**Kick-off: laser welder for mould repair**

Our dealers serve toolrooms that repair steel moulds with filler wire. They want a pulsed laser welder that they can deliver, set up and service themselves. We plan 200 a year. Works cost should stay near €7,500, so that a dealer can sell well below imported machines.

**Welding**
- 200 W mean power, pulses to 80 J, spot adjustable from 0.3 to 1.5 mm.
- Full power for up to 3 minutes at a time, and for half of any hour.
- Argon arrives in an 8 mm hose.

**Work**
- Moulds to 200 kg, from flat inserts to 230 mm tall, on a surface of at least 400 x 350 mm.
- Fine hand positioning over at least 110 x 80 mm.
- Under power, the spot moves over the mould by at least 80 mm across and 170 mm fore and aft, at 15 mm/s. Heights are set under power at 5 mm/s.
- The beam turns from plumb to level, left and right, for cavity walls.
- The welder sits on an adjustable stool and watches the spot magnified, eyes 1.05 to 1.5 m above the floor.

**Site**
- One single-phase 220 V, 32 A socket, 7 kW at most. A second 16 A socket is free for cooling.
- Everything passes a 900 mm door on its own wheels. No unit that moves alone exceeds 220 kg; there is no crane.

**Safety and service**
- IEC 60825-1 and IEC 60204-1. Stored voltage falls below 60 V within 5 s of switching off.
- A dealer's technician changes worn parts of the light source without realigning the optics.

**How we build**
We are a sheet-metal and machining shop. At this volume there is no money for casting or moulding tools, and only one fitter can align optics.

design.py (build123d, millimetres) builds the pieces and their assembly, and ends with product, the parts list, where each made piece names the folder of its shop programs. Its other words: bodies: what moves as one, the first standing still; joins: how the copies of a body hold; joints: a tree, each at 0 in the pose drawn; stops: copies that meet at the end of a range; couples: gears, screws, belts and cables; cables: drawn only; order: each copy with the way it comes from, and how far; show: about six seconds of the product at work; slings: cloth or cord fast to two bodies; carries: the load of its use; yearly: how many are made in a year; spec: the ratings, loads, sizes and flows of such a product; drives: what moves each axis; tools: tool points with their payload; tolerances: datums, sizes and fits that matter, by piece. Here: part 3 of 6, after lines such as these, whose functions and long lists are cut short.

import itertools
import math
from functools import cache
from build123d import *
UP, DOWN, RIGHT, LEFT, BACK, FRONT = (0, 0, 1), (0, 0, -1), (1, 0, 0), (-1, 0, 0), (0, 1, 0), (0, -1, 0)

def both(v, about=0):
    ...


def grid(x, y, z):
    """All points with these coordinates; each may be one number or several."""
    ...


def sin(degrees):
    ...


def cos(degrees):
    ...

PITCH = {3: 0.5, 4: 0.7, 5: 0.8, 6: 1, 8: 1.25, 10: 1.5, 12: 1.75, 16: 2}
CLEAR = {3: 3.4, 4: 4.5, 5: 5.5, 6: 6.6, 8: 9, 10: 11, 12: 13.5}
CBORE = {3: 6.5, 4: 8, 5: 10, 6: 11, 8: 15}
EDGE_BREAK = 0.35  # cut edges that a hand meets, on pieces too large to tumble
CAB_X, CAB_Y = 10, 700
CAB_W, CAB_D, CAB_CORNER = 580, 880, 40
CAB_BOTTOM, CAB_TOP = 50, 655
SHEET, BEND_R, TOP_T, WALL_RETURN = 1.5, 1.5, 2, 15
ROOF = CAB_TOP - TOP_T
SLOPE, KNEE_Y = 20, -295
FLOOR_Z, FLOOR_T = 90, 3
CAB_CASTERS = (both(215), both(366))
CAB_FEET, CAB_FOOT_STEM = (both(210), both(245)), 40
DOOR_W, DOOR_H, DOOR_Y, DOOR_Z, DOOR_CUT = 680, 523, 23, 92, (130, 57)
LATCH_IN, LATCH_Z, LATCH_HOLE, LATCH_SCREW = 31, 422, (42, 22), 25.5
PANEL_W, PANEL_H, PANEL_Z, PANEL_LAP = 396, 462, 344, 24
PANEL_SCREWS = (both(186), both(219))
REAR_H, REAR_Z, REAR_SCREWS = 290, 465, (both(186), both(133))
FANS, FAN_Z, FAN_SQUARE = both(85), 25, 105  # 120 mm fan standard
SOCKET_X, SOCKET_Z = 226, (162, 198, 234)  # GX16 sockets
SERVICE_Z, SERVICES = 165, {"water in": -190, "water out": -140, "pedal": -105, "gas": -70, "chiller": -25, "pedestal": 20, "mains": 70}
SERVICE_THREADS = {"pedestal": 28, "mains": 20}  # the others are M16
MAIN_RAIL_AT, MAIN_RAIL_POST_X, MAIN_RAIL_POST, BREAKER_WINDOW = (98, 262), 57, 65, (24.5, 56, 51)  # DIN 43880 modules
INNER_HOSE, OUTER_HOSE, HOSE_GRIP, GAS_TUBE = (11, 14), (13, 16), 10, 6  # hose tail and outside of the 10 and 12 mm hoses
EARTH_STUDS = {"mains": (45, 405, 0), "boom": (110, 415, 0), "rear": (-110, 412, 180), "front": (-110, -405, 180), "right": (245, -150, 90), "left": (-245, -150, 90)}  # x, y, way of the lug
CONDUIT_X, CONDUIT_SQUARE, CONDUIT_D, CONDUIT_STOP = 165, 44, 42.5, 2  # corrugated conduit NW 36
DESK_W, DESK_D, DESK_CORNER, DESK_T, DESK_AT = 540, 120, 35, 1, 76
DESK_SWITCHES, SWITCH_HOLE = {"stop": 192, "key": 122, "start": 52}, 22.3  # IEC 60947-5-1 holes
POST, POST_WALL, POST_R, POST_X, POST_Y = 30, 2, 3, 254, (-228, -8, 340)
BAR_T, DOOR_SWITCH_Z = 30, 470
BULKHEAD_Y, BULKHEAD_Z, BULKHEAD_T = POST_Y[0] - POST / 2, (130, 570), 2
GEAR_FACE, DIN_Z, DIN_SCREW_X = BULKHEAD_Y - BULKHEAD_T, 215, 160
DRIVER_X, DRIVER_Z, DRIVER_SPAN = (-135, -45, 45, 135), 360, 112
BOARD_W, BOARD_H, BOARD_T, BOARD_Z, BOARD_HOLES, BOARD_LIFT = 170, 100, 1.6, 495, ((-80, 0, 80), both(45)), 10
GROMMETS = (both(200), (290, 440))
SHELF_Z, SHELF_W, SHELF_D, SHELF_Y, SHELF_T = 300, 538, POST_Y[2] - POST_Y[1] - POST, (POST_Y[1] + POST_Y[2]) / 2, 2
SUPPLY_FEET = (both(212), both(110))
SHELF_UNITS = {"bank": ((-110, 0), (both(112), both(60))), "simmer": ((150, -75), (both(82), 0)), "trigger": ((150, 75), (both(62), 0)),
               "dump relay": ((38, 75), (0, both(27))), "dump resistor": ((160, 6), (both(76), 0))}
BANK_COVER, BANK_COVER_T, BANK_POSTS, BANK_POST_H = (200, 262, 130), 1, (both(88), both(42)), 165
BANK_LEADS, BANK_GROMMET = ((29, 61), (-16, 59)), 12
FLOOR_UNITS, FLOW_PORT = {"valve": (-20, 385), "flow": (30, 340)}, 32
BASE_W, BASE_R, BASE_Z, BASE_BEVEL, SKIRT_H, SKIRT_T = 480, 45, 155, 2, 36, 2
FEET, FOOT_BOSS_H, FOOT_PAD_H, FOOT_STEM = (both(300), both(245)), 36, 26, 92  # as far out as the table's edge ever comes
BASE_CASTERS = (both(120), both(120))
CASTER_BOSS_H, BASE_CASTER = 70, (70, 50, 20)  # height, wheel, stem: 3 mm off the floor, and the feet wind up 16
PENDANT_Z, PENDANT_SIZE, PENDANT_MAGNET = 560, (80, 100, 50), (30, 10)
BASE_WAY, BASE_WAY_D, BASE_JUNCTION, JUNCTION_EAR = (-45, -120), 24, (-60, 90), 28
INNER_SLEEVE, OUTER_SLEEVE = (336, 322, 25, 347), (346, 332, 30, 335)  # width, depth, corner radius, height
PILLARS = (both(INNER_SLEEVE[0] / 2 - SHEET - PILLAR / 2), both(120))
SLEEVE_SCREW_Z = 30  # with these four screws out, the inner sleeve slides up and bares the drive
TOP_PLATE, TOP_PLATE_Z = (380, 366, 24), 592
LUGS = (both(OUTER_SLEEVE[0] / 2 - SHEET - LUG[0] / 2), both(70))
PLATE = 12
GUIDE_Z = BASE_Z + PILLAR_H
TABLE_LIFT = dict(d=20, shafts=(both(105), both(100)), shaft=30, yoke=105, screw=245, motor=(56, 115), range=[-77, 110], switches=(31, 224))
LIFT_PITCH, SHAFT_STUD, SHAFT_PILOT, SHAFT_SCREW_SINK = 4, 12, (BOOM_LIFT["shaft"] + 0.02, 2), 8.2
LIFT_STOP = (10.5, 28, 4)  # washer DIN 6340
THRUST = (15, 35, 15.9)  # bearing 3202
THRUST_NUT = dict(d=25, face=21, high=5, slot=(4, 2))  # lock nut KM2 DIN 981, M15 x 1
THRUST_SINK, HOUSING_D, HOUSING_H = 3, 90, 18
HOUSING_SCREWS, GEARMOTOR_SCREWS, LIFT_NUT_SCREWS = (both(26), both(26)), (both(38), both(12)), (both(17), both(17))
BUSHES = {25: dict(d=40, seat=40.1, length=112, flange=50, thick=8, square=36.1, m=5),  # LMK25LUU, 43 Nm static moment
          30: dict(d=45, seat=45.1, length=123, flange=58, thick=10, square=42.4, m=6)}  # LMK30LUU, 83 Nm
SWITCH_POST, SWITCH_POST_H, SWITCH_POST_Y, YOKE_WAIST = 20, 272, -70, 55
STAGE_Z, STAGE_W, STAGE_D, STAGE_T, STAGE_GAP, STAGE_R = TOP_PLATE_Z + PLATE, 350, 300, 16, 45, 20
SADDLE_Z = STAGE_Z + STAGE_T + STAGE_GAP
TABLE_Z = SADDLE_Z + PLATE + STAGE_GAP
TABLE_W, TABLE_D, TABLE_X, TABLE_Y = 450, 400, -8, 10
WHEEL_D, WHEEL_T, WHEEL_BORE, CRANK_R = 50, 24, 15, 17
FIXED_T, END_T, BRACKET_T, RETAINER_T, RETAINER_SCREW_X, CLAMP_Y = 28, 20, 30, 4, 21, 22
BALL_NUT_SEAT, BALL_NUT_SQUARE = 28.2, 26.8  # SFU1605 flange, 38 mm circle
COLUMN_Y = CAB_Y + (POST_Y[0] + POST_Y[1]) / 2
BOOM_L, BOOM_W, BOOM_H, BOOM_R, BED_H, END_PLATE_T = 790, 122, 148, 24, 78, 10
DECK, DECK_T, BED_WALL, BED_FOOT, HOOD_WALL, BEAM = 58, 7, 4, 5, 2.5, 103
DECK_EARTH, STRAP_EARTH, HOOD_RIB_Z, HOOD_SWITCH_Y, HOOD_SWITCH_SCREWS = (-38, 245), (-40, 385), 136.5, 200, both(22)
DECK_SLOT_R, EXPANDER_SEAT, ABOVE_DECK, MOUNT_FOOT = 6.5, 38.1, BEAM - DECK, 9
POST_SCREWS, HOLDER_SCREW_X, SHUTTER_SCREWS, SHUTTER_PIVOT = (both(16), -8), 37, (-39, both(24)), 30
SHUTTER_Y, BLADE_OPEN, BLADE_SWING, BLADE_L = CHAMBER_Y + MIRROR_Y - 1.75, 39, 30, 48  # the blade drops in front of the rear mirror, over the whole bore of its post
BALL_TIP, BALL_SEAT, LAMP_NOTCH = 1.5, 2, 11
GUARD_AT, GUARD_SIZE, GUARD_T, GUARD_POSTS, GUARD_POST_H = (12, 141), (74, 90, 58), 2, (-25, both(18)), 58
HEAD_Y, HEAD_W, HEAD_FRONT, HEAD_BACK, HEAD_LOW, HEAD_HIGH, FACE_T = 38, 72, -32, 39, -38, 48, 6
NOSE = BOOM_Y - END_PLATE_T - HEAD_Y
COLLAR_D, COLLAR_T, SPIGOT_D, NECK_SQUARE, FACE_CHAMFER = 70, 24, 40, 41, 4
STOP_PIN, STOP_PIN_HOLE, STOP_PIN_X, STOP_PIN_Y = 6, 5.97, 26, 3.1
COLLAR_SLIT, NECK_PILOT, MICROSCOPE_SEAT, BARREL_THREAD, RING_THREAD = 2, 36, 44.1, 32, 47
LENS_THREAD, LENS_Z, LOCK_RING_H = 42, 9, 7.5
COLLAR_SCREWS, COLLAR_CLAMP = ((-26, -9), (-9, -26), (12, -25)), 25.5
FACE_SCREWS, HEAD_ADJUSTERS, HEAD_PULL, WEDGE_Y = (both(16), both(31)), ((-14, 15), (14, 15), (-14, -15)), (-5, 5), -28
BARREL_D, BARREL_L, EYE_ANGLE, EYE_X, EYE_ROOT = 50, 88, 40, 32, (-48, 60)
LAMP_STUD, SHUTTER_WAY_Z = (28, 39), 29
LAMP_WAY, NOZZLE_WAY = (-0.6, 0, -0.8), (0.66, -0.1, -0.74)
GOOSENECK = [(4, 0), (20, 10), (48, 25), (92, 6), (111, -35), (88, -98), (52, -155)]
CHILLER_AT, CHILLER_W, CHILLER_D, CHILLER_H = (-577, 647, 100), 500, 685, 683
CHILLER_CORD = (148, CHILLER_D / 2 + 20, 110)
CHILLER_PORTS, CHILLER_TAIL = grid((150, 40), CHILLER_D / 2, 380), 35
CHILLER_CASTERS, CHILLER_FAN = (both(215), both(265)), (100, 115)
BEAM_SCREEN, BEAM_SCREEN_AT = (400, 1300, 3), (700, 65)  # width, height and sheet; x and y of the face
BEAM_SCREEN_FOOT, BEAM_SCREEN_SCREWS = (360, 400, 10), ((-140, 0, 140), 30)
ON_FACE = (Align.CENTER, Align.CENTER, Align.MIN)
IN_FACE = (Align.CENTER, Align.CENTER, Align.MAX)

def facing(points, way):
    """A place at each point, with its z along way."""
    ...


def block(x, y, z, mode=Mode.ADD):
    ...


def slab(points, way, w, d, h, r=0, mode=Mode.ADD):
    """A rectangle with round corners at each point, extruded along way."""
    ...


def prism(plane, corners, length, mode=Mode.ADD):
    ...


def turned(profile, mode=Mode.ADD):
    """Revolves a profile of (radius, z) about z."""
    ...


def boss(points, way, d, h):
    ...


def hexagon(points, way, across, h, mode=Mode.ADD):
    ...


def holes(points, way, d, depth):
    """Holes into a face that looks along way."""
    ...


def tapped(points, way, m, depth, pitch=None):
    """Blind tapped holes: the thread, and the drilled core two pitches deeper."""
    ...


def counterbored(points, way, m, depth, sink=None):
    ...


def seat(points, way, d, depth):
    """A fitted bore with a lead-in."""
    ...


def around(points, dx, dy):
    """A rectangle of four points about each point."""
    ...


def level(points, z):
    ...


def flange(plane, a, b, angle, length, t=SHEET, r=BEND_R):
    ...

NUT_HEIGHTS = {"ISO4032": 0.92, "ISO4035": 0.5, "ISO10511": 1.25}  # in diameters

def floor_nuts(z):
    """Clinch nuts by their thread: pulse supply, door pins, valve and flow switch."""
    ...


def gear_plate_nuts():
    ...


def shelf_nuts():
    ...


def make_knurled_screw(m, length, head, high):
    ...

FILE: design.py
def make_lead_lug():
    with BuildPart() as part:
        boss(grid(0, 0, 0), UP, 12, 2)
        block((0, 12), both(4), (0, 2))
        boss(grid(10, 0, 4.5), RIGHT, 8.5, 15)
        holes(grid(0, 0, 0), DOWN, 5.3, 2)
    return part.part


def make_terminal_guard():
    """A tunnel over a lamp terminal and its post; the underside of its roof is z = 0."""
    w, d, h = GUARD_SIZE
    x, y = w / 2 - 3 * GUARD_T, d / 2
    with BuildPart() as part:
        block(both(x), both(y), (0, GUARD_T))
        for s in (1, -1):
            flange(Plane.XY, (s * x, -s * y), (s * x, s * y), -90, h - 3 * GUARD_T, GUARD_T, 2 * GUARD_T)
        holes(grid(*GUARD_POSTS, 0), DOWN, CLEAR[4], GUARD_T)
    return part.part


def make_hood_switch():
    with BuildPart() as part:
        block(both(12), both(29), (0, 3))
        block(both(12), both(15), (3, 62))
        boss(grid(0, 0, 62), UP, 10, HOOD_RIB_Z - DECK - 62)
        holes(grid(0, HOOD_SWITCH_SCREWS, 0), DOWN, CLEAR[5], 3)
    return part.part


def make_adjusting_screw():
    with BuildPart() as part:
        add(make_knurled_screw(4, 14, 9, 5))
        with Locations((0, 0, BALL_TIP - 16)):
            Sphere(BALL_TIP)
    return part.part


def make_water_elbow():
    with BuildPart() as part:
        boss(grid(0, 0, 0), DOWN, 12, 16)
        block(both(8), both(8), (0, 19))
        boss(grid(0, 0, 11), RIGHT, 11, 24)
        holes(grid(0, 0, -16), DOWN, 9, 32)
        holes(grid(24, 0, 11), RIGHT, 8.8, 24)
    return part.part


def make_expander_holder():
    with BuildPart() as part:
        block(both(43), both(10), (-ABOVE_DECK, MOUNT_FOOT - ABOVE_DECK))
        block(both(25), both(10), (-ABOVE_DECK, 28))
        fillet([e for e in part.edges().filter_by(Axis.Y) if abs(e.center().Z + ABOVE_DECK - MOUNT_FOOT) < 0.1 and abs(e.center().X) < 30], 6.5)
        seat(grid(0, 10, 0), BACK, EXPANDER_SEAT, 20)
        holes(grid(0, 0, 28), UP, 5, 12)
        holes(grid(both(HOLDER_SCREW_X), 0, -ABOVE_DECK), DOWN, CLEAR[5], MOUNT_FOOT)
    return part.part


def make_beam_expander():
    with BuildPart() as part:
        turned([(0, -46), (13, -46), (13, -50), (19, -50), (19, 10), (22, 10), (22, 40), (13, 40), (13, 55), (6, 55), (6, 52), (0, 52)])
        block((20, 42), both(11), (12, 40))  # zoom motor
    return part.part


def make_safety_shutter():
    with BuildPart() as part:
        block(both(12), both(31), (0, 3))
        block(both(12), both(14), (3, 42))
        holes(grid(0, 14, SHUTTER_PIVOT), BACK, 5.06, 24)
        holes(grid(0, 8, SHUTTER_PIVOT), BACK, 16.4, 14)
        holes(grid(0, SHUTTER_SCREWS[1], 0), DOWN, CLEAR[5], 3)
    return part.part


def make_shutter_blade():
    """Blade, shaft and armature, swung clear of the beam."""
    with BuildPart() as part:
        block(both(7), (15, 16.5), (-6, BLADE_L))
        boss(grid(0, 15, 0), FRONT, 5, 24)
        boss(grid(0, 7.95, 0), FRONT, 16, 13.9)
    return part.part


# ---------------------------------------------------------------- Head
def make_swivel_collar():
    """Split at the top; z runs forward from the nose plate."""
    r = COLLAR_D / 2
    with BuildPart() as part:
        turned([(0, 0), (r, 0), (r, COLLAR_T - 2), (r - 2, COLLAR_T), (0, COLLAR_T)])
        seat(grid(0, 0, COLLAR_T), UP, SPIGOT_D, COLLAR_T)
        counterbored([(x, y, COLLAR_T) for x, y in COLLAR_SCREWS], UP, 5, COLLAR_T)
        holes(grid(r, COLLAR_CLAMP, COLLAR_T / 2), RIGHT, CBORE[5], r - 10)
        holes(grid(r, COLLAR_CLAMP, COLLAR_T / 2), RIGHT, CLEAR[5], r)
        holes(grid(0, COLLAR_CLAMP, COLLAR_T / 2), RIGHT, 5, r)
        block(both(COLLAR_SLIT / 2), (0, r), (0, COLLAR_T), Mode.SUBTRACT)
    return part.part


def make_head_neck():
    """z runs back from the head block."""
    shoulder, end, spigot = NOSE - HEAD_BACK - COLLAR_T - 0.1, NOSE - HEAD_BACK + END_PLATE_T + 12, SPIGOT_D / 2 - 0.02
    with BuildPart() as part:
        turned([(12.5, -3), (17.45, -3), (17.95, -2.5), (17.95, 0), (34, 0), (34, 6), (24, 6), (24, shoulder), (spigot, shoulder), (spigot, end - 1), (spigot - 1, end), (12.5, end)])
        holes(around(grid(0, 0, 0), NECK_SQUARE, NECK_SQUARE), DOWN, CLEAR[4], 6)
        holes(grid(0, SPIGOT_D / 2, NOSE - HEAD_BACK + END_PLATE_T + STOP_PIN_Y), BACK, STOP_PIN_HOLE, 9)  # stop pin
    return part.part


def make_head_block():
    with BuildPart() as part:
        block(both(HEAD_W / 2), (HEAD_FRONT, HEAD_BACK), (HEAD_LOW, HEAD_HIGH))
        slab(grid(0, HEAD_FRONT, 0), BACK, 46, 50, 54, 6.5, Mode.SUBTRACT)
        holes(grid(0, HEAD_BACK, 0), BACK, 25, 17)
        seat(grid(0, HEAD_BACK, 0), BACK, NECK_PILOT, 4)
        holes(grid(0, 0, HEAD_HIGH), UP, 30, 23)
        holes(grid(0, 0, HEAD_HIGH), UP, 36.4, 15)
        seat(grid(0, 0, HEAD_HIGH), UP, MICROSCOPE_SEAT, 8)
        holes(grid(0, 0, HEAD_LOW), DOWN, BARREL_THREAD, 13)
        tapped(grid(FACE_SCREWS[0], HEAD_FRONT, FACE_SCREWS[1]), FRONT, 4, 8)
        tapped(grid(both(NECK_SQUARE / 2), HEAD_BACK, both(NECK_SQUARE / 2)), BACK, 4, 10)
        holes(grid(0, LAMP_STUD[0], HEAD_HIGH), UP, 7, HEAD_HIGH - SHUTTER_WAY_Z + 4)  # way for the leads, clear of the beam
        holes(grid(0, HEAD_BACK, SHUTTER_WAY_Z), BACK, 5.5, HEAD_BACK)
        for way in (LEFT, RIGHT):
            holes(grid(way[0] * HEAD_W / 2, *LAMP_STUD), way, 8, 10)  # gland on the left, work lamp on the right
            holes(grid(way[0] * HEAD_W / 2, *LAMP_STUD), way, 8 - PITCH[8], HEAD_W / 2)
            holes(grid(way[0] * HEAD_W / 2, 0, HEAD_HIGH - 4), way, 4, 15)
    return part.part


def make_head_face():
    with BuildPart() as part:
        block(both(HEAD_W / 2), (-FACE_T, 0), (HEAD_LOW, HEAD_HIGH))
        chamfer(part.edges().filter_by(Axis.Z).group_by(Axis.Y)[0], FACE_CHAMFER)
        holes([*grid(FACE_SCREWS[0], 0, FACE_SCREWS[1]), (HEAD_PULL[0], 0, HEAD_PULL[1])], BACK, CLEAR[4], FACE_T)
        holes([(x, 0, z) for x, z in HEAD_ADJUSTERS], BACK, 4, FACE_T)  # M4 x 0.5
    return part.part


def make_mirror_wedge():
    """Its three adjusters stand in a cone, in a vee that points at the cone, and on the flat."""
    rise, (cone_x, z), vee_x = 3 * math.sqrt(2), HEAD_ADJUSTERS[0], HEAD_ADJUSTERS[1][0] - 2 * BALL_SEAT
    with BuildPart() as part:
        prism(Plane.YZ.offset(-19), [(WEDGE_Y, -19), (-19 - rise, -19), (20 - rise, 20), (20 - rise, 22), (WEDGE_Y, 22)], 38)
        holes(grid(0, 0, 22), UP, 26, 44)
        tapped(grid(HEAD_PULL[0], WEDGE_Y, HEAD_PULL[1]), FRONT, 4, 11.5)
        prism(Plane.YZ.offset(vee_x), [(WEDGE_Y, z - BALL_SEAT), (WEDGE_Y + BALL_SEAT, z), (WEDGE_Y, z + BALL_SEAT)], 19 - vee_x, Mode.SUBTRACT)
        with Locations(*facing(grid((cone_x, vee_x), WEDGE_Y, z), FRONT)):
            Cone(0, BALL_SEAT, BALL_SEAT, align=IN_FACE, mode=Mode.SUBTRACT)
    return part.part


def make_lens_barrel():
    r, thread, ring, cell, end = BARREL_D / 2, BARREL_THREAD / 2, RING_THREAD / 2, LENS_THREAD / 2, -BARREL_L
    lens = end + LENS_Z
    with BuildPart() as part:
        turned([(12.5, 10), (thread - 0.7, 10), (thread, 9.3), (thread, 3), (thread - 0.8, 3), (thread - 0.8, 0), (r, 0), (r, end + 10), (ring - 0.8, end + 10), (ring - 0.8, end + 7),
                (ring, end + 7), (ring, end + 0.7), (ring - 0.7, end), (cell, end), (cell, lens), (cell + 0.3, lens), (cell + 0.3, lens + 3), (20.05, lens + 3), (20.05, lens + 6),
                (17, lens + 6), (17, -40), (12.5, -40)])
    return part.part


def make_lens_lock_ring():
    r = LENS_THREAD / 2
    with BuildPart() as part:
        turned([(14.5, 0), (r - 0.7, 0), (r, 0.7), (r, LOCK_RING_H - 0.7), (r - 0.7, LOCK_RING_H), (14.5, LOCK_RING_H)])
        holes(grid(both(16.5), 0, 0), DOWN, 2, 3)  # for a pin spanner
    return part.part


def make_window_ring():
    """A cap that carries the protective window alone."""
    r = RING_THREAD / 2
    with BuildPart() as part:
        turned([(17, -4), (24.5, -4), (25.5, -3), (25.5, 9.5), (r, 9.5), (r, 3), (r + 0.3, 3), (r + 0.3, 0), (20.15, 0), (20.15, -2), (17, -2)])
    return part.part


def make_focusing_lens():
    with BuildPart() as part:
        with BuildSketch(Plane.XZ):
            with BuildLine():
                Polyline((0, 8), (0, 0), (20, 0), (20, 6), (16.5, 6))
                RadiusArc((16.5, 6), (0, 8), -68)
            make_face()
        revolve()
    return part.part


def eye_places(along):
    return facing(grid(both(EYE_X), EYE_ROOT[0] - along * cos(EYE_ANGLE), EYE_ROOT[1] - HEAD_HIGH + along * sin(EYE_ANGLE)), (0, -cos(EYE_ANGLE), sin(EYE_ANGLE)))


def make_microscope():
    """Binocular body; its seat on the head is z = 0."""
    with BuildPart() as part:
        prism(Plane.YZ.offset(-40), [(-46, 0), (74, 0), (74, 16), (56, 31), (24, 33), (-6, 66), (-26, 68), (-46, 40)], 80)
        slab(grid(0, 14, 0), UP, 80, 120, 70, 24, Mode.INTERSECT)
        for at in eye_places(-14):
            with BuildSketch(at * Pos(0, 14)) as foot:
                RectangleRounded(46, 68, 20)
            with BuildSketch(at * Pos(0, 4, 50)) as neck:
                RectangleRounded(42, 50, 20)
            loft([foot.sketch, neck.sketch])
        with Locations(*eye_places(36)):
            Cylinder(18, 34, align=ON_FACE)
        with Locations(*eye_places(70)):
            Cylinder(22, 17, align=ON_FACE)
        for way in (LEFT, RIGHT):
            holes(grid(way[0] * 40, 8, 36), way, 4, 1.5)  # sunk screws of the prism cover
        block(both(70), both(100), (-40, 0), Mode.SUBTRACT)
        boss(grid(0, 0, 0), DOWN, 44, 7.9)
        holes(grid(0, 0, -7.9), DOWN, 30, 20)
    return part.part


def make_eyepiece():
    with BuildPart() as part:
        turned([(0, 0), (18, 0), (18, 16), (16.5, 17), (16.5, 22), (18, 23), (18, 42), (17, 46), (20.5, 66), (19, 66), (13, 48), (0, 48)])
        prism(Plane.XZ.offset(-22), [(-22, 50), (22, 64), (22, 68), (-22, 68)], 44, Mode.SUBTRACT)  # the eyecup rises to a wing at the temple
    return part.part


def lamp_place():
    """The end of the gooseneck, looking along it."""
    return Location(Plane((GOOSENECK[-1][0], 0, GOOSENECK[-1][1]), BACK, LAMP_WAY))


def make_gooseneck():
    with BuildPart() as part:
        with BuildLine():
            Spline(*[(x, 0, z) for x, z in GOOSENECK], tangents=(RIGHT, LAMP_WAY))
        with BuildSketch(Plane.YZ.offset(GOOSENECK[0][0])):
            Circle(4.5)
        sweep()
        hexagon(grid(0, 0, 0), RIGHT, 13, GOOSENECK[0][0])
        boss(grid(0, 0, 0), LEFT, 8, 8)
    return part.part


def make_work_lamp():
    with BuildPart() as part:
        turned([(0, 0), (14, 0), (17, 3), (26, 42), (30, 42), (30, 56), (28, 56), (28, 68), (25, 68), (23, 60), (0, 60)])
        for angle in range(0, 360, 60):
            holes([(24 * cos(angle), 24 * sin(angle), 28)], (cos(angle), sin(angle), 0), 3.5, 4)
    return part.part


# ---------------------------------------------------------------- Chiller, bought complete
def make_chiller_case():
    x, y = CHILLER_W / 2, CHILLER_D / 2
    with BuildPart() as part:
        slab(grid(0, 0, 0), UP, CHILLER_W, CHILLER_D, CHILLER_H, 4)
        block(both(x - 2), both(y - 2), (3, CHILLER_H - 3), Mode.SUBTRACT)
        slab(grid(0, 0, CHILLER_H), DOWN, CHILLER_W - 36, CHILLER_D - 36, 1, mode=Mode.SUBTRACT)  # lid
        holes(grid(*CHILLER_FAN, CHILLER_H), UP, 180, 3)
        slab(grid(105, -y, CHILLER_H / 2), BACK, 3, CHILLER_H, 1, mode=Mode.SUBTRACT)  # door seam
        for way in (LEFT, RIGHT):
            slab(grid(way[0] * (x - 1), 0, CHILLER_H / 2), way, CHILLER_D - 90, CHILLER_H - 50, 1, mode=Mode.SUBTRACT)
            slab(grid(way[0] * (x - 2), [35 * k for k in range(-5, 8)], (140, 330, 520)), way, 9, 130, 2, mode=Mode.SUBTRACT)
            boss(grid(way[0] * (x - 1), both(258), (42, CHILLER_H - 42)), way, 9, 3)
        boss(grid(both(x - 28), both(y - 28), CHILLER_H - 1), UP, 9, 2.5)
        holes(grid(*CHILLER_CASTERS, 0), DOWN, 12, 3)
        boss([*CHILLER_PORTS, (-180, y, 50)], BACK, 24, 15)  # outlet, inlet, drain
        boss(CHILLER_PORTS, BACK, OUTER_HOSE[0], CHILLER_TAIL)
        boss(grid(-130, y, 540), BACK, 60, 20)  # filler
        slab(grid(170, y, 120), BACK, 80, 60, 20, 3)  # power and alarm terminals
        holes([CHILLER_CORD], BACK, 20, 12)
    return part.part


def make_chiller_panel():
    with BuildPart() as part:
        slab(grid(0, 0, 0), UP, 200, 134, 3, 3)
        slab([(12, 38, 3), (12, 9, 3)], DOWN, 40, 20, 2, 2, Mode.SUBTRACT)
        boss([(-32, -12, 3), *grid((-5, 12, 29), -14, 3)], UP, 11, 1)
        slab(grid(82, [44 - 16 * k for k in range(5)], 3), UP, 28, 11, 0.6)
    return part.part


def make_chiller_fan():
    with BuildPart() as part:
        with BuildSketch():
            Circle(108)
            for r in range(88, 45, -10):
                Circle(r, mode=Mode.SUBTRACT)
                Circle(r - 4)
            for angle in (0, 90):
                Rectangle(190, 8, rotation=angle)
        extrude(amount=4)
        boss(grid(0, 0, 0), DOWN, 90, 80)
        with Locations(*[Rot(0, 0, 72 * k) * Pos(58, 0, -45) * Rot(30, 0, 0) for k in range(5)]):
            Box(48, 46, 2)
    return part.part


def make_chiller_tank():
    with BuildPart() as part:
        slab(grid(0, 0, 0), UP, 220, 240, 320, 20)
        boss(grid(0, 60, 320), UP, 60, 20)
    return part.part


def make_chiller_pump():
    with BuildPart() as part:
        block(both(45), both(50), (0, 20))
        boss(grid(0, -80, 60), BACK, 90, 140)
        boss(grid(0, 60, 60), BACK, 104, 40)
        boss(grid(30, 80, 60), UP, 20, 75)
        boss(grid(0, 100, 60), BACK, 20, 30)
    return part.part


@cache
def make_vessel(d, h):
    with BuildPart() as part:
        boss(grid(0, 0, 0), UP, d, h)
        fillet(part.edges().sort_by(Axis.Z)[-1], d / 4)
        slab(grid(0, 0, 0), UP, d + 20, d + 20, 6, 10)
    return part.part


def make_chiller_condenser():
    with BuildPart() as part:
        block(both(22), both(240), (0, 560))
        slab(grid(both(19), [24 * k for k in range(-9, 10)], 20), UP, 6, 12, 520, mode=Mode.SUBTRACT)
    return part.part


# ---------------------------------------------------------------- Beam screens
def make_beam_screen():
    """Its face is z = 0; both sides fold back from it, and the lower edge folds onto the foot."""
    w, h, t = BEAM_SCREEN
    x, low = w / 2 - 2 * t, 2 * t
    with BuildPart() as part:
        block(both(x), (low, h), (0, t))
        flange(Plane.XY, (5 - x, low), (x - 5, low), 90, 44, t, t)
        flange(Plane.XY, (x, low + 5), (x, h), 90, 20, t, t)
        flange(Plane.XY, (-x, h), (-x, low + 5), 90, 20, t, t)
        chamfer(part.faces().sort_by(Axis.Y)[-1].edges(), EDGE_BREAK)
        holes(grid(BEAM_SCREEN_SCREWS[0], t, BEAM_SCREEN_SCREWS[1]), BACK, CLEAR[6], t)
    return part.part


def make_beam_screen_foot():
    w, d, t = BEAM_SCREEN_FOOT
    with BuildPart() as part:
        slab(grid(0, 0, 0), UP, w, d, t, 20)
        holes(grid(BEAM_SCREEN_SCREWS[1], BEAM_SCREEN_SCREWS[0], t), UP, 6, t)
    return part.part


# ---------------------------------------------------------------- Parts list: where each copy sits, and in which step it goes in
DC01, S235, STAINLESS, FREE_CUTTING = "steel DC01", "mild steel S235", "stainless steel 304", "free-cutting steel 11SMnPb30"
ALU, ALU_SHEET, ALU_PROFILE = "aluminium 6061-T6", "aluminium 5052-H32", "aluminium 6063-T6"
BLUE, GREY, WHITE, SILVER, BLACK = "#1b2c4e paint", "#c4c8c8 paint", "#e4e4e4 paint", "aluminium", "black anodised"
PIECES, AT, BODIES, JOINS, NAMED = {}, {}, {"frame": []}, [], {}


def place(name, entry, body, places):
    PIECES.setdefault(name, entry)
    places = places if isinstance(places, list) else [places]
    copies = [f"{name}-{len(AT.setdefault(name, [])) + k + 1}" for k in range(len(places))]
    AT[name] += places
    BODIES.setdefault(body, []).extend(copies)
    return copies


def made(name, material, finish, body, places, **more):
    return place(name, {"folder": name.lower().replace(" ", "_"), "material": material, "finish": finish, **more}, body, places)


def bought(name, what, grams, material, finish, body, places, **more):
    return place(name, {"bought": what, "grams": grams, "material": material, "finish": finish, **more}, body, places)


def standard(name, code, body, places):
    return place(name, {"bought": code, **({"finish": "zinc steel"} if code.startswith(("ISO", "TAPPING")) else {})}, body, places)


def threads(male, d, points, way, length, pitch=None):
    return [{"male": male, "d": d, "pitch": pitch or PITCH[d], "from": list(p), "to": list(Vector(p) + Vector(way) * length)} for p in points]


def on(at, points, way):
    return [at * p for p in facing(points, way)]


def toward(at, way):
    return [round(v, 5) + 0.0 for v in (at * Pos(way)).position - at.position]


def point(at, x, y, z):
    return [round(v, 2) for v in (at * Pos(x, y, z)).position]


def place_of(copy):
    name, _, number = copy.rpartition("-")
    return AT[name][int(number) - 1]


def put(copies, way=None, travel=100, **more):
    return [{"put": copies, **({"from": list(way), "travel": travel} if way else {}), **more}]

def each(copies, travel=60, way=UP):
    """Copies that go in along their own axes, those of one direction together."""
    ways = {}
    for copy in copies:
        ways.setdefault(tuple(toward(place_of(copy), way)), []).append(copy)
    return [step for w, same in ways.items() for step in put(same, w, travel)]


def screwed(name, code, body, places):
    length = 30 if code.split()[0] in NUT_HEIGHTS else float(code.rpartition("x")[2]) + 12
    return each(standard(name, code, body, places), length)


def group(name, steps, way=None, travel=100, **more):
    return [{"group": name, "steps": steps}, *put(["@" + name], way, travel, **more)]


def join(kind, these, those):
    JOINS.extend([a, b, kind] for a, b in (zip(these, those) if len(these) == len(those) else itertools.product(these, those)))


def clinched(sheet, at, nuts, way):
    """Presses clinch nuts, listed by their thread, into the face of a sheet that looks along way."""
    copies = [copy for m, points in nuts.items() for copy in standard(f"Clinch nut M{m}", f"CLINCH M{m}", "frame", on(at, points, way))]
    join("press", copies, sheet)
    return put(sheet) + each(copies, 20)


def bearing(name, what, grams, fixed, turning, at):
    return bought(name + " inner ring", what, grams / 4, "steel", "steel", turning, at) + bought(name + " outer ring", what, grams * 3 / 4, "steel", "steel", fixed, at)


def casters(name, what, high, wheel, stem, grams, places):
    forks = bought(name + " fork", what, grams * 0.6, "steel", "zinc steel", "frame", places, threads=threads(True, 12, [(0, 0, 0)], UP, stem))
    wheels = bought(name + " wheel", what, grams * 0.4, "PA6", "black plastic", "frame", [on(at, [(wheel / 3, 0, wheel / 2 - high)], BACK)[0] for at in places])
    return [step for pair in zip(forks, wheels) for step in put(list(pair), DOWN, 60)]


def levelling_feet(name, places, under, stem):
    """Each foot with its lock nut, screwed into a boss that hangs from z = under."""
    what, steps = f"levelling foot M16 x {stem}", []
    for k, (x, y, _) in enumerate(grid(*places, 0)):
        foot = put(bought(name + " stem", what, 20 + 1.5 * stem, "steel", "zinc steel", "frame", Pos(x, y, FOOT_PAD_H), threads=threads(True, 16, [(0, 0, 9)], UP, stem))
                   + bought(name + " pad", what, 80, "PA6", "black plastic", "frame", Pos(x, y, 0)))
        foot += put(standard("Foot lock nut", "ISO4035 M16", "frame", Pos(x, y, under - FOOT_BOSS_H - 8)), UP, 40)
        steps += group(f"{name.lower()} {k + 1}", foot, DOWN, 40)
    return steps


def hose_clamps(body, tails, ends, hose=INNER_HOSE):
    clamps = bought("Hose clamp" if hose == INNER_HOSE else "Chiller hose clamp", f"stepless ear clamp for {hose[1]} mm hose", 3, "stainless steel", "stainless steel", body, ends)
    join("crimp", clamps, tails)
    return each(clamps, 14)


def standoffs(name, material, finish, grams, body, places, high):
    return each(bought(name, f"hexagon standoff M4 x {high}, {material}", grams, material, finish, body, places,
                       threads=threads(True, 4, [(0, 0, 0)], DOWN, 8) + threads(False, 4, [(0, 0, high)], DOWN, 10)), 20)


CABINET = Pos(CAB_X, CAB_Y, 0)
DESK = CABINET * Pos(0, KNEE_Y, ROOF) * Rot(SLOPE, 0, 0) * Pos(0, -DESK_AT, TOP_T)
GEAR = on(CABINET, [(0, GEAR_FACE, 0)], FRONT)[0]
MAIN_RAIL = on(CABINET, [(MAIN_RAIL_AT[0], CAB_D / 2 - SHEET - MAIN_RAIL_POST - 1, MAIN_RAIL_AT[1])], BACK)[0] * Rot(0, 0, 180)
SHELF = CABINET * Pos(0, SHELF_Y, SHELF_Z)
PANELS = {"front": on(CABINET, [(0, -CAB_D / 2, PANEL_Z)], FRONT)[0], "rear": on(CABINET, [(0, CAB_D / 2, REAR_Z)], BACK)[0] * Rot(0, 0, 180)}
DOORS = {side: CABINET * Location(Plane((side * CAB_W / 2, DOOR_Y, DOOR_Z), (0, side, 0), (side, 0, 0))) for side in (1, -1)}
FLOOR_EARTHS = {name: CABINET * Pos(x, y, FLOOR_Z) * Rot(0, 0, way) for name, (x, y, way) in EARTH_STUDS.items()}
COVER_EARTHS = {name: at * Location(Plane((*where, 0), BACK, DOWN)) for name, at, where in (
    ("front", PANELS["front"], (-155, -190)), ("rear", PANELS["rear"], (155, -105)), ("right", DOORS[1], (-205, 30)), ("left", DOORS[-1], (205, 30)))}
MAIN_DEVICES = {  # middle, width, height, depth, poles, grams; the toggles stand out through the rear wall
    "Mains terminals": (28, 48, 60, 55, 6, 150, "terminal blocks 10 mm2 with earth terminal, rail clip"),
    "Circuit breaker": (-15, 36, 82, 76, 2, 230, "circuit breaker and main switch 2-pole 230 V 32 A, lockable, rail clip"),
    "Control breaker": (-43, 18, 82, 76, 2, 120, "circuit breaker 1-pole with neutral, 230 V 6 A, rail clip")}
RAIL_DEVICES = {
    "Drive contactor": (-86, 45, 68, 73, 4, 320, "contactor 4-pole 20 A at 24 V DC with mirror contact, coil 24 V with diode, rail clip"),
    "Contactor": (-34, 56, 84, 98, 4, 560, "contactor 40 A with mirror and auxiliary contact, coil 24 V with diode, rail clip"),
    "Safety relay": (9, 23, 100, 114, 3, 190, "safety relay 24 V with monitored reset, 3 contacts 8 A, rail clip"),
    "Fuse terminals": (33.5, 25, 60, 55, 5, 80, "five fuse terminals 24 V, 10, 5, 4, 4 and 2 A, rail clip"),
    "Control supply": (90, 86, 125, 130, 8, 1500, "power supply 230 V to 24 V 480 W, rail clip")}


def inside(steps):
    """Steps within the cabinet: each copy comes through the nearest opening."""
    out = []
    for step in steps:
        first = Vector(step["from"]) * step["travel"]
        for copy in step["put"]:
            x, y, z = place_of(copy).position + first - CABINET.position
            if POST_Y[0] < y < POST_Y[2]:
                moves = [(math.copysign(400, x), 0, 0)]
            else:
                moves = [(0, math.copysign(385, y) - y, 0), (-x / 2, 0, REAR_Z - z), (0, math.copysign(150, y), 0)]
            out += put([copy], path=[[round(v, 2) for v in move] for move in (first, *moves)])
    return out


def earth_studs(sheet, places):
    studs = bought("Earth stud", "weld stud ISO 13918 M5 x 10", 2, "steel", "copper", "frame", places, threads=threads(True, 5, [(0, 0, 1)], UP, 9))
    join("weld", studs, sheet)  # stud gun; masked for the coat
    return each(studs, 20)


def earth_lug(body, at):
    return [*each(bought("Earth lug", "ring terminal M5, 6 mm2", 2, "copper", "copper", body, at), 20),
            *each(bought("Earth washer", "toothed lock washer DIN 6798 M5", 0.3, "steel", "zinc steel", body, at * Pos(0, 0, 1)), 20)]


def earth_terminal(stud):
    return earth_lug("frame", stud * Pos(0, 0, 1)) + screwed("Earth nut", "ISO4032 M5", "frame", stud * Pos(0, 0, 2.6))


def cabinet_shell():
    inner = CAB_D / 2 - SHEET
    floor = made("Cabinet floor", DC01, BLUE, "frame", CABINET * Pos(0, 0, FLOOR_Z))
    posts = made("Front post", S235, BLUE, "frame", on(CABINET, grid(both(POST_X), POST_Y[:2], FLOOR_Z), UP))
    rear_posts = made("Rear post", S235, BLUE, "frame", on(CABINET, grid(both(POST_X), POST_Y[2], FLOOR_Z), UP))
    bars = made("Cross bar", S235, BLUE, "frame", on(CABINET, grid(0, POST_Y[:2], ROOF - BAR_T), UP))
    shelf = made("Cabinet shelf", DC01, BLUE, "frame", SHELF)
    gear = made("Gear plate", DC01, BLUE, "frame", CABINET * Pos(0, BULKHEAD_Y, 0))
    front = made("Front wall", DC01, BLUE, "frame", CABINET * Pos(0, -CAB_D / 2, 0))
    rear = made("Rear wall", DC01, BLUE, "frame", CABINET * Pos(0, CAB_D / 2, 0) * Rot(0, 0, 180))
    sides = made("Side frame", DC01, BLUE, "frame", [CABINET * Pos(x, 0, 0) for x in (-CAB_W / 2, CAB_W / 2 - SHEET)])
    top = made("Cabinet top", DC01, BLUE, "frame", CABINET * Pos(0, 0, ROOF))
    bosses = made("Foot boss", S235, BLUE, "frame", on(CABINET, grid(*CAB_FEET, FLOOR_Z - FLOOR_T - FOOT_BOSS_H), UP))
    # MIG stitches inside; the outer seams are TIG welded and ground flush
    join("weld", posts + rear_posts + front + rear + sides + bosses, floor)
    join("weld", posts, bars * 2)
    join("weld", posts[1::2] + rear_posts, shelf)
    join("weld", posts[::2], gear)
    join("weld", front + rear + sides + bars, top)
    join("weld", sides * 2, front * 2 + rear * 2)
    steps = clinched(floor, CABINET, floor_nuts(FLOOR_Z - FLOOR_T), DOWN) + earth_studs(floor, list(FLOOR_EARTHS.values())) + put(bosses, DOWN) + put(posts + rear_posts, UP)
    steps += group("shelf", clinched(shelf, SHELF, shelf_nuts(), DOWN), UP, 400)
    steps += group("gear plate", clinched(gear, place_of(gear[0]), gear_plate_nuts(), BACK), FRONT) + put(bars, UP)
    steps += group("front wall", clinched(front, CABINET, {5: grid(PANEL_SCREWS[0], -inner, [PANEL_Z + z for z in PANEL_SCREWS[1]])}, BACK), FRONT)
    nuts = {5: grid(REAR_SCREWS[0], inner, [REAR_Z + z for z in REAR_SCREWS[1]]), 4: grid(both(CONDUIT_SQUARE / 2, CONDUIT_X), inner, both(CONDUIT_SQUARE / 2, SERVICE_Z))}
    steps += group("rear wall", clinched(rear, CABINET, nuts, FRONT), BACK)
    return steps + put(sides[:1], LEFT) + put(sides[1:], RIGHT) + put(top, UP)


def cabinet_fittings():
    inner = CAB_D / 2 - SHEET
    steps = casters("Cabinet caster", "swivel caster 63 mm with brake, stem M12", FLOOR_Z - FLOOR_T, 63, 18, 380, [p * Rot(0, 0, 90) for p in on(CABINET, grid(*CAB_CASTERS, FLOOR_Z - FLOOR_T), UP)])
    steps += inside(screwed("Caster nut, thread lock", "ISO4032 M12", "frame", on(CABINET, grid(*CAB_CASTERS, FLOOR_Z), UP)))
    steps += levelling_feet("Cabinet foot", [[v + at for v in row] for row, at in zip(CAB_FEET, (CAB_X, CAB_Y))], FLOOR_Z - FLOOR_T, CAB_FOOT_STEM)
    steps += screwed("Door pin screw", "ISO4762 M5x6", "frame", on(CABINET, floor_nuts(FLOOR_Z)[5], UP))
    steps += inside([step for stud in FLOOR_EARTHS.values() for step in earth_terminal(stud)])

    def through_rear(*names, y=CAB_D / 2, way=BACK):
        return on(CABINET, grid([SERVICES[n] for n in names], y, SERVICE_Z), way)

    steps += each(bought("Signal socket", "panel socket GX16", 14, "brass", "chrome", "frame", on(CABINET, grid(SOCKET_X, -CAB_D / 2, SOCKET_Z), FRONT) + through_rear("chiller", "pedal"),
                         threads=threads(True, 16, [(0, 0, 0)], DOWN, 12, 1)), 30)
    steps += inside(each(bought("Socket nut", "panel nut M16x1", 4, "brass", "chrome", "frame", on(CABINET, grid(SOCKET_X, -inner, SOCKET_Z), BACK) + through_rear("chiller", "pedal", y=inner, way=FRONT),
                                threads=threads(False, 16, [(0, 0, 0)], UP, 4, 1)), 30))
    d = SERVICE_THREADS["pedestal"]
    steps += each(bought("Pedestal socket", "panel socket M28x1, 4 pins 25 A and 20 signal pins", 48, "brass", "chrome", "frame", through_rear("pedestal"), threads=threads(True, d, [(0, 0, 0)], DOWN, 12, 1)), 30)
    steps += inside(each(bought("Pedestal socket nut", "panel nut M28x1", 12, "brass", "chrome", "frame", through_rear("pedestal", y=inner, way=FRONT), threads=threads(False, d, [(0, 0, 0)], UP, 4, 1)), 30))
    water = through_rear("water in", "water out")
    unions = bought("Bulkhead union", "bulkhead union M16x1, tails for 12 and 10 mm hose", 45, "stainless steel", "stainless steel", "frame", water, threads=threads(True, 16, [(0, 0, 0)], DOWN, 12, 1))
    steps += each(unions + bought("Gas union", "bulkhead push-in union M16x1, 8 to 6 mm tube", 35, "brass", "chrome", "frame", through_rear("gas"), threads=threads(True, 16, [(0, 0, 0)], DOWN, 12, 1)), 40)
    steps += inside(each(place("Socket nut", {}, "frame", through_rear("water in", "water out", "gas", y=inner, way=FRONT)), 30))
    steps += inside(hose_clamps("frame", unions, [on(at, grid(0, 0, -24), DOWN)[0] for at in water])) + hose_clamps("frame", unions, [at * Pos(0, 0, 28) for at in water], OUTER_HOSE)
    steps += each(bought("Mains gland", "cable gland M20", 14, "PA6", "black plastic", "frame", through_rear("mains"), threads=threads(True, 20, [(0, 0, 0)], DOWN, 12, 1.5)), 30)
    steps += inside(screwed("Gland nut", "ISO4035 M20x1.5", "frame", through_rear("mains", y=inner, way=FRONT)))
    return steps + conduit_end("frame", on(CABINET, [(CONDUIT_X, CAB_D / 2, SERVICE_Z)], BACK)[0])


def junction(body, at):
    return [*each(bought("Junction box", "junction box with 24 plug-in terminals", 40, "PA6", "light grey plastic", body, at)),
            *screwed("Junction screw", "ISO4762 M4x10", body, on(at, grid(0, both(JUNCTION_EAR), 3), UP))]


def conduit_end(body, at):
    return [*each(bought("Conduit fitting", "flanged fitting for corrugated conduit NW 36", 40, "PA6", "black plastic", body, at)),
            *screwed("Conduit screw", "ISO7380 M4x10", body, on(at, around(grid(0, 0, 4), CONDUIT_SQUARE, CONDUIT_SQUARE), UP))]


def capacitor_bank():
    at, feet = SHELF * Pos(*SHELF_UNITS["bank"][0]), SHELF_UNITS["bank"][1]
    roof_at = at * Pos(0, 0, 10 + BANK_POST_H)
    steps = put(bought("Capacitor bank", "capacitor bank 6 x 6800 uF 550 V with bleeder", 5600, "steel", "#2f4f9f plastic", "frame", at, threads=threads(False, 4, grid(*BANK_POSTS, 0), UP, 10)))
    steps += standoffs("Bank standoff", "brass", "brass", 55, "frame", on(at, grid(*BANK_POSTS, 10), UP), BANK_POST_H)
    steps += put(made("Bank cover", "galvanised steel DX51D", "zinc steel", "frame", roof_at), UP, 150)
    steps += screwed("Bank cover screw", "ISO7380 M4x8", "frame", on(roof_at, grid(*BANK_POSTS, BANK_COVER_T), UP))
    steps += put(bought("Bank grommet", "rubber grommet 12 mm", 1, "rubber", "black rubber", "frame", on(roof_at, grid(*BANK_LEADS, 0), UP)), UP, 20)
    return group("capacitor bank", steps, LEFT, 400) + inside(each(standard("Unit screw", "ISO4762 M4x8", "frame", on(at, grid(*feet, 3), UP)), 200))


def loaded_rail(name, at, screw_x, devices):
    rail = bought(name, "top hat rail EN 60715 35 x 7.5", round(0.7 * screw_x), "steel", "zinc steel", "frame", at)
    steps = put(rail)
    for device, (x, *_, grams, what) in sorted(devices.items(), key=lambda item: item[1]):
        copy = bought(device, what, grams, "PA6", "light grey plastic", "frame", at * Pos(x, 0))
        join("clamp", copy, rail)
        steps += put(copy, toward(at, RIGHT), 2 * screw_x + 20)
    return rail, steps


def main_switch():
    _, steps = loaded_rail("Breaker rail", MAIN_RAIL, MAIN_RAIL_POST_X, MAIN_DEVICES)
    posts = grid(both(MAIN_RAIL_POST_X), 0, 0)
    steps += standoffs("Rail standoff", "brass", "brass", 22, "frame", on(MAIN_RAIL, level(posts, 1), UP), MAIN_RAIL_POST)
    steps += screwed("Rail standoff nut", "ISO10511 M4", "frame", on(MAIN_RAIL, posts, DOWN))
    steps = group("main switch", steps, path=[[0, -28, 0], [-40, 0, REAR_Z - MAIN_RAIL_AT[1]], [0, 200, 0]])
    return steps + screwed("Rail standoff screw", "ISO7380 M4x10", "frame", on(MAIN_RAIL, level(posts, 1 + MAIN_RAIL_POST + SHEET), UP))


def cabinet_electrics():
    supply = CABINET * Pos(0, SHELF_Y, FLOOR_Z)
    steps = put(bought("Pulse supply", "flash lamp pulse supply 220 V 6 kW, IGBT output 300 A", 34000, "steel", "black paint", "frame", supply), path=[[0, 0, 8], [600, 0, 0]])
    steps += inside(screwed("Supply screw", "ISO4762 M6x12", "frame", on(supply, grid(*SUPPLY_FEET, 3), UP))) + capacitor_bank()
    for key, name, what, grams, finish in (("dump relay", "Dump relay", "sealed DC relay 900 V 50 A, normally closed, coil 24 V, booted terminals", 190, "black plastic"),
                                           ("dump resistor", "Dump resistor", "aluminium-clad resistor 33 ohm 200 W, 10 kJ pulse", 450, SILVER),
                                           ("simmer", "Simmer unit", "simmer supply 0.5 A 1500 V", 1500, "#2c5a3c plastic"),
                                           ("trigger", "Trigger transformer", "series trigger transformer 18 kV", 4200, "black plastic")):
        at, feet = SHELF_UNITS[key]
        steps += put(bought(name, what, grams, "steel", finish, "frame", SHELF * Pos(*at)), RIGHT, 400)
        steps += inside(each(standard("Unit screw", "ISO4762 M4x8", "frame", on(SHELF * Pos(*at), grid(*feet, 3), UP)), 200))
    for key, name, what, metal in (("flow", "Flow switch", "flow switch for deionised water with 35 C thermostat, tails for 10 mm hose", "stainless steel"),
                                   ("valve", "Gas valve", "solenoid valve 24 V 5 W for argon, 6 mm push-in ports", "brass")):
        at = CABINET * Pos(*FLOOR_UNITS[key], FLOOR_Z) * Rot(0, 0, 90)
        unit = bought(name, what, 220, metal, metal, "frame", at)
        steps += inside(put(unit, UP, 20))
        steps += inside(each(standard("Unit screw", "ISO4762 M4x8", "frame", on(at, grid(both(20), 0, 3), UP)), 100))
        if key == "flow":
            steps += inside(hose_clamps("frame", unit, [on(at, grid(0, way[1] * FLOW_PORT, 17), way)[0] for way in (FRONT, BACK)]))
    steps += main_switch()
    for side in (-1, 1):
        at = on(CABINET, [(side * POST_X, POST_Y[2] - POST / 2 - 0.8, FLOOR_Z + DOOR_SWITCH_Z)], FRONT)[0] * Rot(0, 0, 90 - 90 * side)
        nuts = bought("Rivet nut", "blind rivet nut M4", 1.3, "steel", "zinc steel", "frame", on(at, grid(0, both(12), -0.8), UP), threads=threads(False, 4, [(0, 0, -4)], DOWN, 6))
        join("crimp", nuts, [f"Rear post-{1 + (side > 0)}"])
        steps += each(nuts, 20)
        steps += put(bought("Door switch", "plunger interlock switch 24 V", 20, "PA6", "black plastic", "frame", at), FRONT, 30)
        steps += screwed("Door switch screw", "ISO4762 M4x25", "frame", on(at, grid(0, both(12), 14), UP))
    grommets = bought("Grommet", "rubber grommet 50 mm", 6, "rubber", "black rubber", "frame", on(GEAR, grid(*GROMMETS, -BULKHEAD_T), UP))
    steps += put(grommets, FRONT, 20)
    rail, loaded = loaded_rail("Device rail", GEAR * Pos(0, DIN_Z), DIN_SCREW_X, RAIL_DEVICES)
    for x, way in ((-111.7, LEFT), (136.2, RIGHT)):
        end = bought("Device end stop", "end stop for top hat rail, rail clip", 8, "PA6", "light grey plastic", "frame", GEAR * Pos(x, DIN_Z))
        join("clamp", end, rail)
        loaded += put(end, way, 50)
    steps += group("switchgear", loaded, FRONT, 260)
    steps += screwed("Device rail screw", "ISO4762 M4x6", "frame", on(GEAR, grid(both(DIN_SCREW_X), DIN_Z, 1), UP))
    steps += put(bought("Lift driver", "brushless motor driver 24 V 15 A", 300, "aluminium", "black paint", "frame", on(GEAR, grid(DRIVER_X[:2], DRIVER_Z, 0), UP)), FRONT, 260)
    steps += put(bought("Stepper driver", "stepper driver DM542 24 V 4.2 A", 280, "aluminium", "black paint", "frame", on(GEAR, grid(DRIVER_X[2:], DRIVER_Z, 0), UP)), FRONT, 260)
    steps += screwed("Unit screw", "ISO4762 M4x8", "frame", on(GEAR, grid(DRIVER_X, both(DRIVER_SPAN / 2, DRIVER_Z), 3), UP))
    board = GEAR * Pos(0, BOARD_Z, BOARD_LIFT)
    steps += each(bought("Board standoff", "hexagon standoff M3 x 10", 2, "brass", "brass", "frame", on(board, grid(*BOARD_HOLES, -BOARD_LIFT), UP),
                         threads=threads(True, 3, [(0, 0, 0)], DOWN, 6) + threads(False, 3, [(0, 0, BOARD_LIFT)], DOWN, 7.5)), 20)
    steps += put(made("Control board", "FR4", "green plastic", "frame", board), FRONT, 260)
    return steps + screwed("Board screw", "ISO7380 M3x6", "frame", on(board, grid(*BOARD_HOLES, BOARD_T), UP))


def switch_desk():
    steps = each(made("Switch plate", STAINLESS, "stainless steel", "frame", DESK), 30)
    for key, name, what, top in (("stop", "Stop button", "emergency stop button 22 mm, 2 NC", ("Stop mushroom", 20, "#d0202a plastic")), ("key", "Key switch", "key switch 22 mm", ("Switch key", 17, "black plastic")),
                                 ("start", "Start button", "push button 22 mm, lit", None)):
        at = DESK * Pos(DESK_SWITCHES[key], 0, DESK_T)
        unit = bought(name, what, 55, "brass", "chrome", "frame", at, threads=threads(True, 22, [(0, 0, 0)], DOWN, 16, 1))
        if top:
            unit += bought(top[0], what, 10, "PA6", top[2], "frame", at * Pos(0, 0, top[1]))
        steps += put(unit, toward(DESK, UP), 60)
    nuts = bought("Switch nut", "panel nut M22x1", 6, "brass", "chrome", "frame", on(DESK, grid(list(DESK_SWITCHES.values()), 0, -TOP_T), DOWN), threads=threads(False, 22, [(0, 0, 0)], UP, 4, 1))
    return steps + inside(each(nuts, 70))


def earthed_cover(name, at):
    cover, stud = made(name, DC01, GREY, "frame", at), COVER_EARTHS[name.split()[0].lower()]
    return put(cover) + earth_studs(cover, stud) + earth_terminal(stud)


def cabinet_covers():
    front, rear = PANELS.values()
    steps = group("front panel", earthed_cover("Front panel", front), FRONT, 20)
    steps += screwed("Panel screw", "ISO7380 M5x8", "frame", on(front, grid(*PANEL_SCREWS, TOP_T), UP))
    fans = earthed_cover("Rear panel", rear)
    fans += put(bought("Fan", "fan 120 x 38, 24 V 7 W", 260, "PBT-GF30", "black plastic", "frame", on(rear, grid(FANS, FAN_Z, 0), DOWN),
                       threads=threads(False, 4, around(grid(0, 0, 0), FAN_SQUARE, FAN_SQUARE), UP, 38)), FRONT, 20)
    fans += put(bought("Fan guard", "wire finger guard 120", 35, "steel", "chrome", "frame", on(rear, grid(FANS, FAN_Z, TOP_T), UP)), BACK, 20)
    fans += screwed("Fan screw", "ISO7380 M4x16", "frame", on(rear, around(grid(FANS, FAN_Z, TOP_T + 2), FAN_SQUARE, FAN_SQUARE), UP))
    steps += group("fan panel", fans, BACK, 60)
    steps += screwed("Panel screw", "ISO7380 M5x8", "frame", on(rear, grid(*REAR_SCREWS, TOP_T), UP))
    for side, name in ((1, "Right door"), (-1, "Left door")):
        at = DOORS[side]
        steps += group(name.lower(), earthed_cover(name, at), (side * 0.6, 0, 0.8), 60, turn={"at": point(at, 0, 0, -BEND_R), "axis": [0, side, 0], "angle": 20})
        for turn in (0, 180):
            latch = at * Pos(0, LATCH_Z, SHEET) * Rot(0, 0, turn) * Pos(DOOR_W / 2 - LATCH_IN, 0, 0)
            steps += put(bought("Door latch", "flush slide latch", 45, "zinc", "stainless steel", "frame", latch), path=[toward(latch, (-18, 0, 0)), toward(latch, (0, 0, 30))])
            steps += screwed("Latch screw", "TAPPING 2.9x9.5", "frame", latch * Pos(-LATCH_SCREW, 0, 2))
    return steps


def lift_drive(name, lift, at, moving, watts):
    turning, up, down, d = name.lower() + " lift spindle", toward(at, UP), toward(at, DOWN), lift["d"]
    what = f"lead screw Tr{d}x{LIFT_PITCH} with bronze flange nut, ends machined"
    screw = bought(name + " lift screw", what, 1.55 * d * d, "steel", "steel", turning, at, threads=threads(True, THRUST[0], [(0, 0, -1)], DOWN, 12, 1) + threads(False, 10, [(0, 0, lift["screw"])], DOWN, 20))
    nut = bought(name + " lift nut", what, 320, "bronze", "bronze", moving, at * Pos(0, 0, lift["yoke"]), threads=threads(False, 6, grid(*LIFT_NUT_SCREWS, 0), DOWN, 10))
    rings = bearing("Thrust bearing", "double-row angular contact ball bearing 3202-2RS", 66, "frame", turning, at * Pos(0, 0, -THRUST_SINK))
    housing = made("Thrust housing", FREE_CUTTING, "blackened steel", "frame", at)
    washer = bought("Lift stop washer", "hardened washer DIN 6340 M10", 16, "steel", "blackened steel", turning, at * Pos(0, 0, lift["screw"]))
    lock = bought("Lift lock nut, thread lock", "bearing lock nut KM2 DIN 981, M15x1", 10, "steel", "steel", turning, on(at, grid(0, 0, -THRUST_SINK), DOWN),
                  threads=threads(False, THRUST[0], [(0, 0, 0)], UP, THRUST_NUT["high"], 1))
    spindle = [*put(screw + nut), *put(housing, down), *put(rings, down), *each(lock)]
    spindle += put(washer, up, 20) + screwed("Lift stop screw, thread lock", "ISO4762 M10x20", turning, at * Pos(0, 0, lift["screw"] + LIFT_STOP[2]))
    steps = group(turning, spindle, up, 80) + screwed("Thrust housing screw, thread lock", "ISO4762 M6x20", "frame", on(at, grid(*HOUSING_SCREWS, HOUSING_H - 6.5), UP))
    what = f"brushless motor 24 V {watts} W with Hall encoder and worm gearbox 30:1, hollow shaft"
    motor = bought(name + " gearmotor", what, 900 + 10 * watts, "aluminium", "dark grey paint", "frame", at * Pos(0, 0, -PLATE))
    output = bought(name + " gearmotor output", what, 100, "steel", "steel", turning, at * Pos(0, 0, -PLATE))
    steps += put(motor + output, down, 60) + screwed("Gearmotor screw, thread lock", "ISO4762 M5x12", "frame", on(at, grid(*GEARMOTOR_SCREWS, -PLATE - 4), DOWN))
    post = put(made("Switch post", ALU, SILVER, "frame", at * Pos(0, SWITCH_POST_Y, 0)))
    post += each(bought("Lift limit switch", "inductive limit switch M8, 24 V NPN", 15, "brass", "chrome", "frame", on(at, grid(0, -YOKE_WAIST - 1.5, lift["switches"]), FRONT), threads=threads(True, 8, [(0, 0, 0)], UP, 30, 1)), 30)
    post += screwed("Limit switch nut", "ISO4035 M8x1", "frame", on(at, grid(0, SWITCH_POST_Y - SWITCH_POST / 2, lift["switches"]), FRONT))
    steps += group(name.lower() + " lift switches", post, up, 30) + screwed("Switch post screw", "ISO4762 M8x25", "frame", on(at, grid(0, SWITCH_POST_Y, -PLATE), DOWN))
    steps += put(made(name + " yoke", S235, "zinc steel", moving, at * Pos(0, 0, lift["yoke"])), up, 150)
    return steps + screwed("Lift nut screw, thread lock", "ISO4762 M6x20", moving, on(at, grid(*LIFT_NUT_SCREWS, lift["yoke"] + PLATE), UP))


def lift_bushes(name, lift, plate, grams, screw, code):
    centres, bush = grid(*lift["shafts"], PLATE), BUSHES[lift["shaft"]]
    return [*put(bought(name, f"flanged linear ball bearing LMK{lift['shaft']}LUU", grams, "steel", "steel", "frame", on(plate, centres, UP)), UP, 130),
            *screwed(screw, code, "frame", on(plate, around(level(centres, PLATE + bush["thick"] - bush["m"]), bush["square"], bush["square"]), UP))]


def lift_shafts(name, lift, body, under, **more):
    return made(name + " shaft", "hardened shaft steel", "steel", body, on(under, grid(*lift["shafts"], 0), UP), **more)


TABLE_DRIVE, BOOM_DRIVE = Pos(0, 0, BASE_Z), Pos(CAB_X, COLUMN_Y, CAB_TOP) * Rot(0, 180, 0)
PENDANT = Pos(-OUTER_SLEEVE[0] / 2, 0, PENDANT_Z)  # parked by the welder's left hand


def pedestal():
    under = BASE_Z - PLATE
    base = made("Pedestal base", S235, BLUE, "frame", TABLE_DRIVE)
    skirt = made("Base skirt", DC01, BLUE, "frame", Pos(0, 0, under - SKIRT_H))
    bosses = made("Foot boss", S235, BLUE, "frame", facing(grid(*FEET, under - FOOT_BOSS_H), UP))
    bosses += made("Caster boss", S235, BLUE, "frame", facing(grid(*BASE_CASTERS, under - CASTER_BOSS_H), UP))
    join("weld", skirt + bosses, base)  # MIG
    steps = [*put(base), *put(bosses, DOWN), *put(skirt, DOWN), *levelling_feet("Foot", FEET, under, FOOT_STEM)]
    steps += put(bought("Base edge guard", "rubber grommet 24 mm", 5, "rubber", "black rubber", "frame", Pos(*BASE_WAY, under)), UP, 20)
    steps += lift_drive("Table", TABLE_LIFT, TABLE_DRIVE, "platform", 120) + junction("frame", facing([(*BASE_JUNCTION, under)], DOWN)[0])
    steps += put(made("Pillar", ALU, SILVER, "frame", [Pos(x, y, z) * Rot(0, 0, 180 * (x < 0)) for x, y, z in grid(*PILLARS, BASE_Z)]), UP, 30)
    steps += screwed("Pillar screw", "ISO4762 M8x25", "frame", facing(grid(*PILLARS, under), DOWN))
    steps += put(made("Guide plate", ALU, SILVER, "frame", Pos(0, 0, GUIDE_Z)), UP)
    steps += screwed("Pillar screw", "ISO4762 M8x25", "frame", facing(grid(*PILLARS, GUIDE_Z + PLATE), UP))
    steps += lift_bushes("Table ball bush", TABLE_LIFT, Pos(0, 0, GUIDE_Z), 680, "Table bush screw, thread lock", "ISO4762 M6x16")
    steps += put(made("Inner sleeve", DC01, WHITE, "frame", TABLE_DRIVE), UP, 370)
    steps += screwed("Sleeve screw", "ISO7380 M4x8", "frame", [p for way in (LEFT, RIGHT) for p in on(TABLE_DRIVE, grid(way[0] * INNER_SLEEVE[0] / 2, PILLARS[1][1], SLEEVE_SCREW_Z), way)])
    top = Pos(0, 0, TOP_PLATE_Z)
    sleeve = made("Outer sleeve", DC01, BLUE, "platform", top * Pos(0, 0, -OUTER_SLEEVE[3]))
    lugs = made("Sleeve lug", S235, BLUE, "platform", on(top, grid(*LUGS, 0), UP))
    join("weld", lugs, sleeve)  # TIG
    # Each shaft goes into its bush alone and is screwed down where the bush holds it
    steps += put(lift_shafts("Table", TABLE_LIFT, "platform", top), UP, 260)
    steps += each(standard("Yoke screw, thread lock", "ISO4762 M8x25", "platform", on(TABLE_DRIVE, grid(*TABLE_LIFT["shafts"], TABLE_LIFT["yoke"]), DOWN)), 180)
    platform = put(made("Top plate", ALU, SILVER, "platform", top))
    platform += group("outer sleeve", put(sleeve) + put(lugs, UP, 20), DOWN, 320) + screwed("Lug screw", "ISO4762 M5x12", "platform", on(top, grid(*LUGS, PLATE - 5.5), UP))
    steps += group("platform", platform, UP, 350)
    steps += screwed("Shaft screw, thread lock", "ISO4762 M8x16", "platform", on(top, grid(*TABLE_LIFT["shafts"], PLATE - SHAFT_SCREW_SINK), UP))
    steps += casters("Pedestal caster", "machine swivel caster 50 mm, 80 kg, stem M12", *BASE_CASTER, 300, [Pos(p) * Rot(0, 0, 135) for p in grid(*BASE_CASTERS, under - CASTER_BOSS_H)])
    what = "joystick pendant 24 V, four ways and two buttons, with a seat for a magnet"
    pendant = bought("Pendant", what, 320, "aluminium", "black paint", "platform", PENDANT)
    magnet = standard("Pendant magnet", "MAGNET 30x10", "platform", on(PENDANT, grid(0, 0, -PENDANT_SIZE[2] / 2), LEFT))
    join("glue", magnet, pendant)  # epoxy
    join("magnet", magnet, sleeve)
    parked = put(pendant + bought("Joystick", what, 30, "PA6", "black plastic", "platform", PENDANT * Pos(-52, 12, 0))) + put(magnet, RIGHT, 20)
    return steps + stage() + group("pendant", parked, LEFT, 100)


def ball_drive(name, at, span, nut_y, carrier, other, wheel=None):
    """Screw, nut, bracket and both bearing blocks; carrier is the body of the blocks, other that of the nut."""
    turning, out, back = name.lower() + " spindle", toward(at, BACK), toward(at, FRONT)
    what = f"ball screw SFU1605 x {span} with flange nut, ends machined"
    tail = threads(False, 5, [(0, wheel + WHEEL_BORE - 1, 0)], FRONT, 12) if wheel else threads(True, 10, [(0, 26, 0)], BACK, 12, 1)
    screw = bought(name + " ball screw", what, 1.4 * span + 50, "steel", "steel", turning, at, threads=tail)
    steps = put(screw + bought(name + " ball nut", what, 170, "steel", "steel", other, at * Pos(0, nut_y + BRACKET_T / 2, 0)))
    rings = bearing("Fixed bearing", "angular contact ball bearing pair 7000 DB", 40, carrier, turning, on(at, grid(0, 0, 0), BACK))
    housed = [*put(made("Bearing block", ALU, SILVER, carrier, at)), *put(rings, back, 30), *put(made("Bearing retainer", STAINLESS, "stainless steel", carrier, on(at, grid(0, 0, 0), FRONT)), back, 20),
              *screwed("Retainer screw, thread lock", "ISO4762 M4x12", carrier, on(at, grid(both(RETAINER_SCREW_X), -RETAINER_T, 0), FRONT))]
    steps += group(name.lower() + " fixed bearing", housed, out, 140)
    steps += put(made("Nut bracket", ALU, SILVER, other, at * Pos(0, nut_y, 0)), back, span + nut_y + 40)
    steps += screwed("Ball nut screw, thread lock", "ISO4762 M5x20", other, on(at, grid(both(BALL_NUT_SQUARE / 2), nut_y + BRACKET_T / 2 + 10, both(BALL_NUT_SQUARE / 2)), BACK))
    rings = [standard(f"End bearing {ring} ring", "BEARING 6000", body, on(at, grid(0, -span, 0), FRONT))[0] for ring, body in (("inner", turning), ("outer", carrier))]
    end = made("End block", ALU, SILVER, carrier, at * Pos(0, -span, 0))
    join("press", rings[:1], screw)  # the outer ring floats
    return steps + put(rings, back, 20) + put(end, back, 20)


STAGE, SADDLE, TABLE = Pos(0, 0, STAGE_Z), Pos(0, TABLE_Y, SADDLE_Z), Pos(TABLE_X, TABLE_Y, TABLE_Z)
TURNED = {"y": Rot(0, 0, 0), "x": Rot(0, 0, 90)}
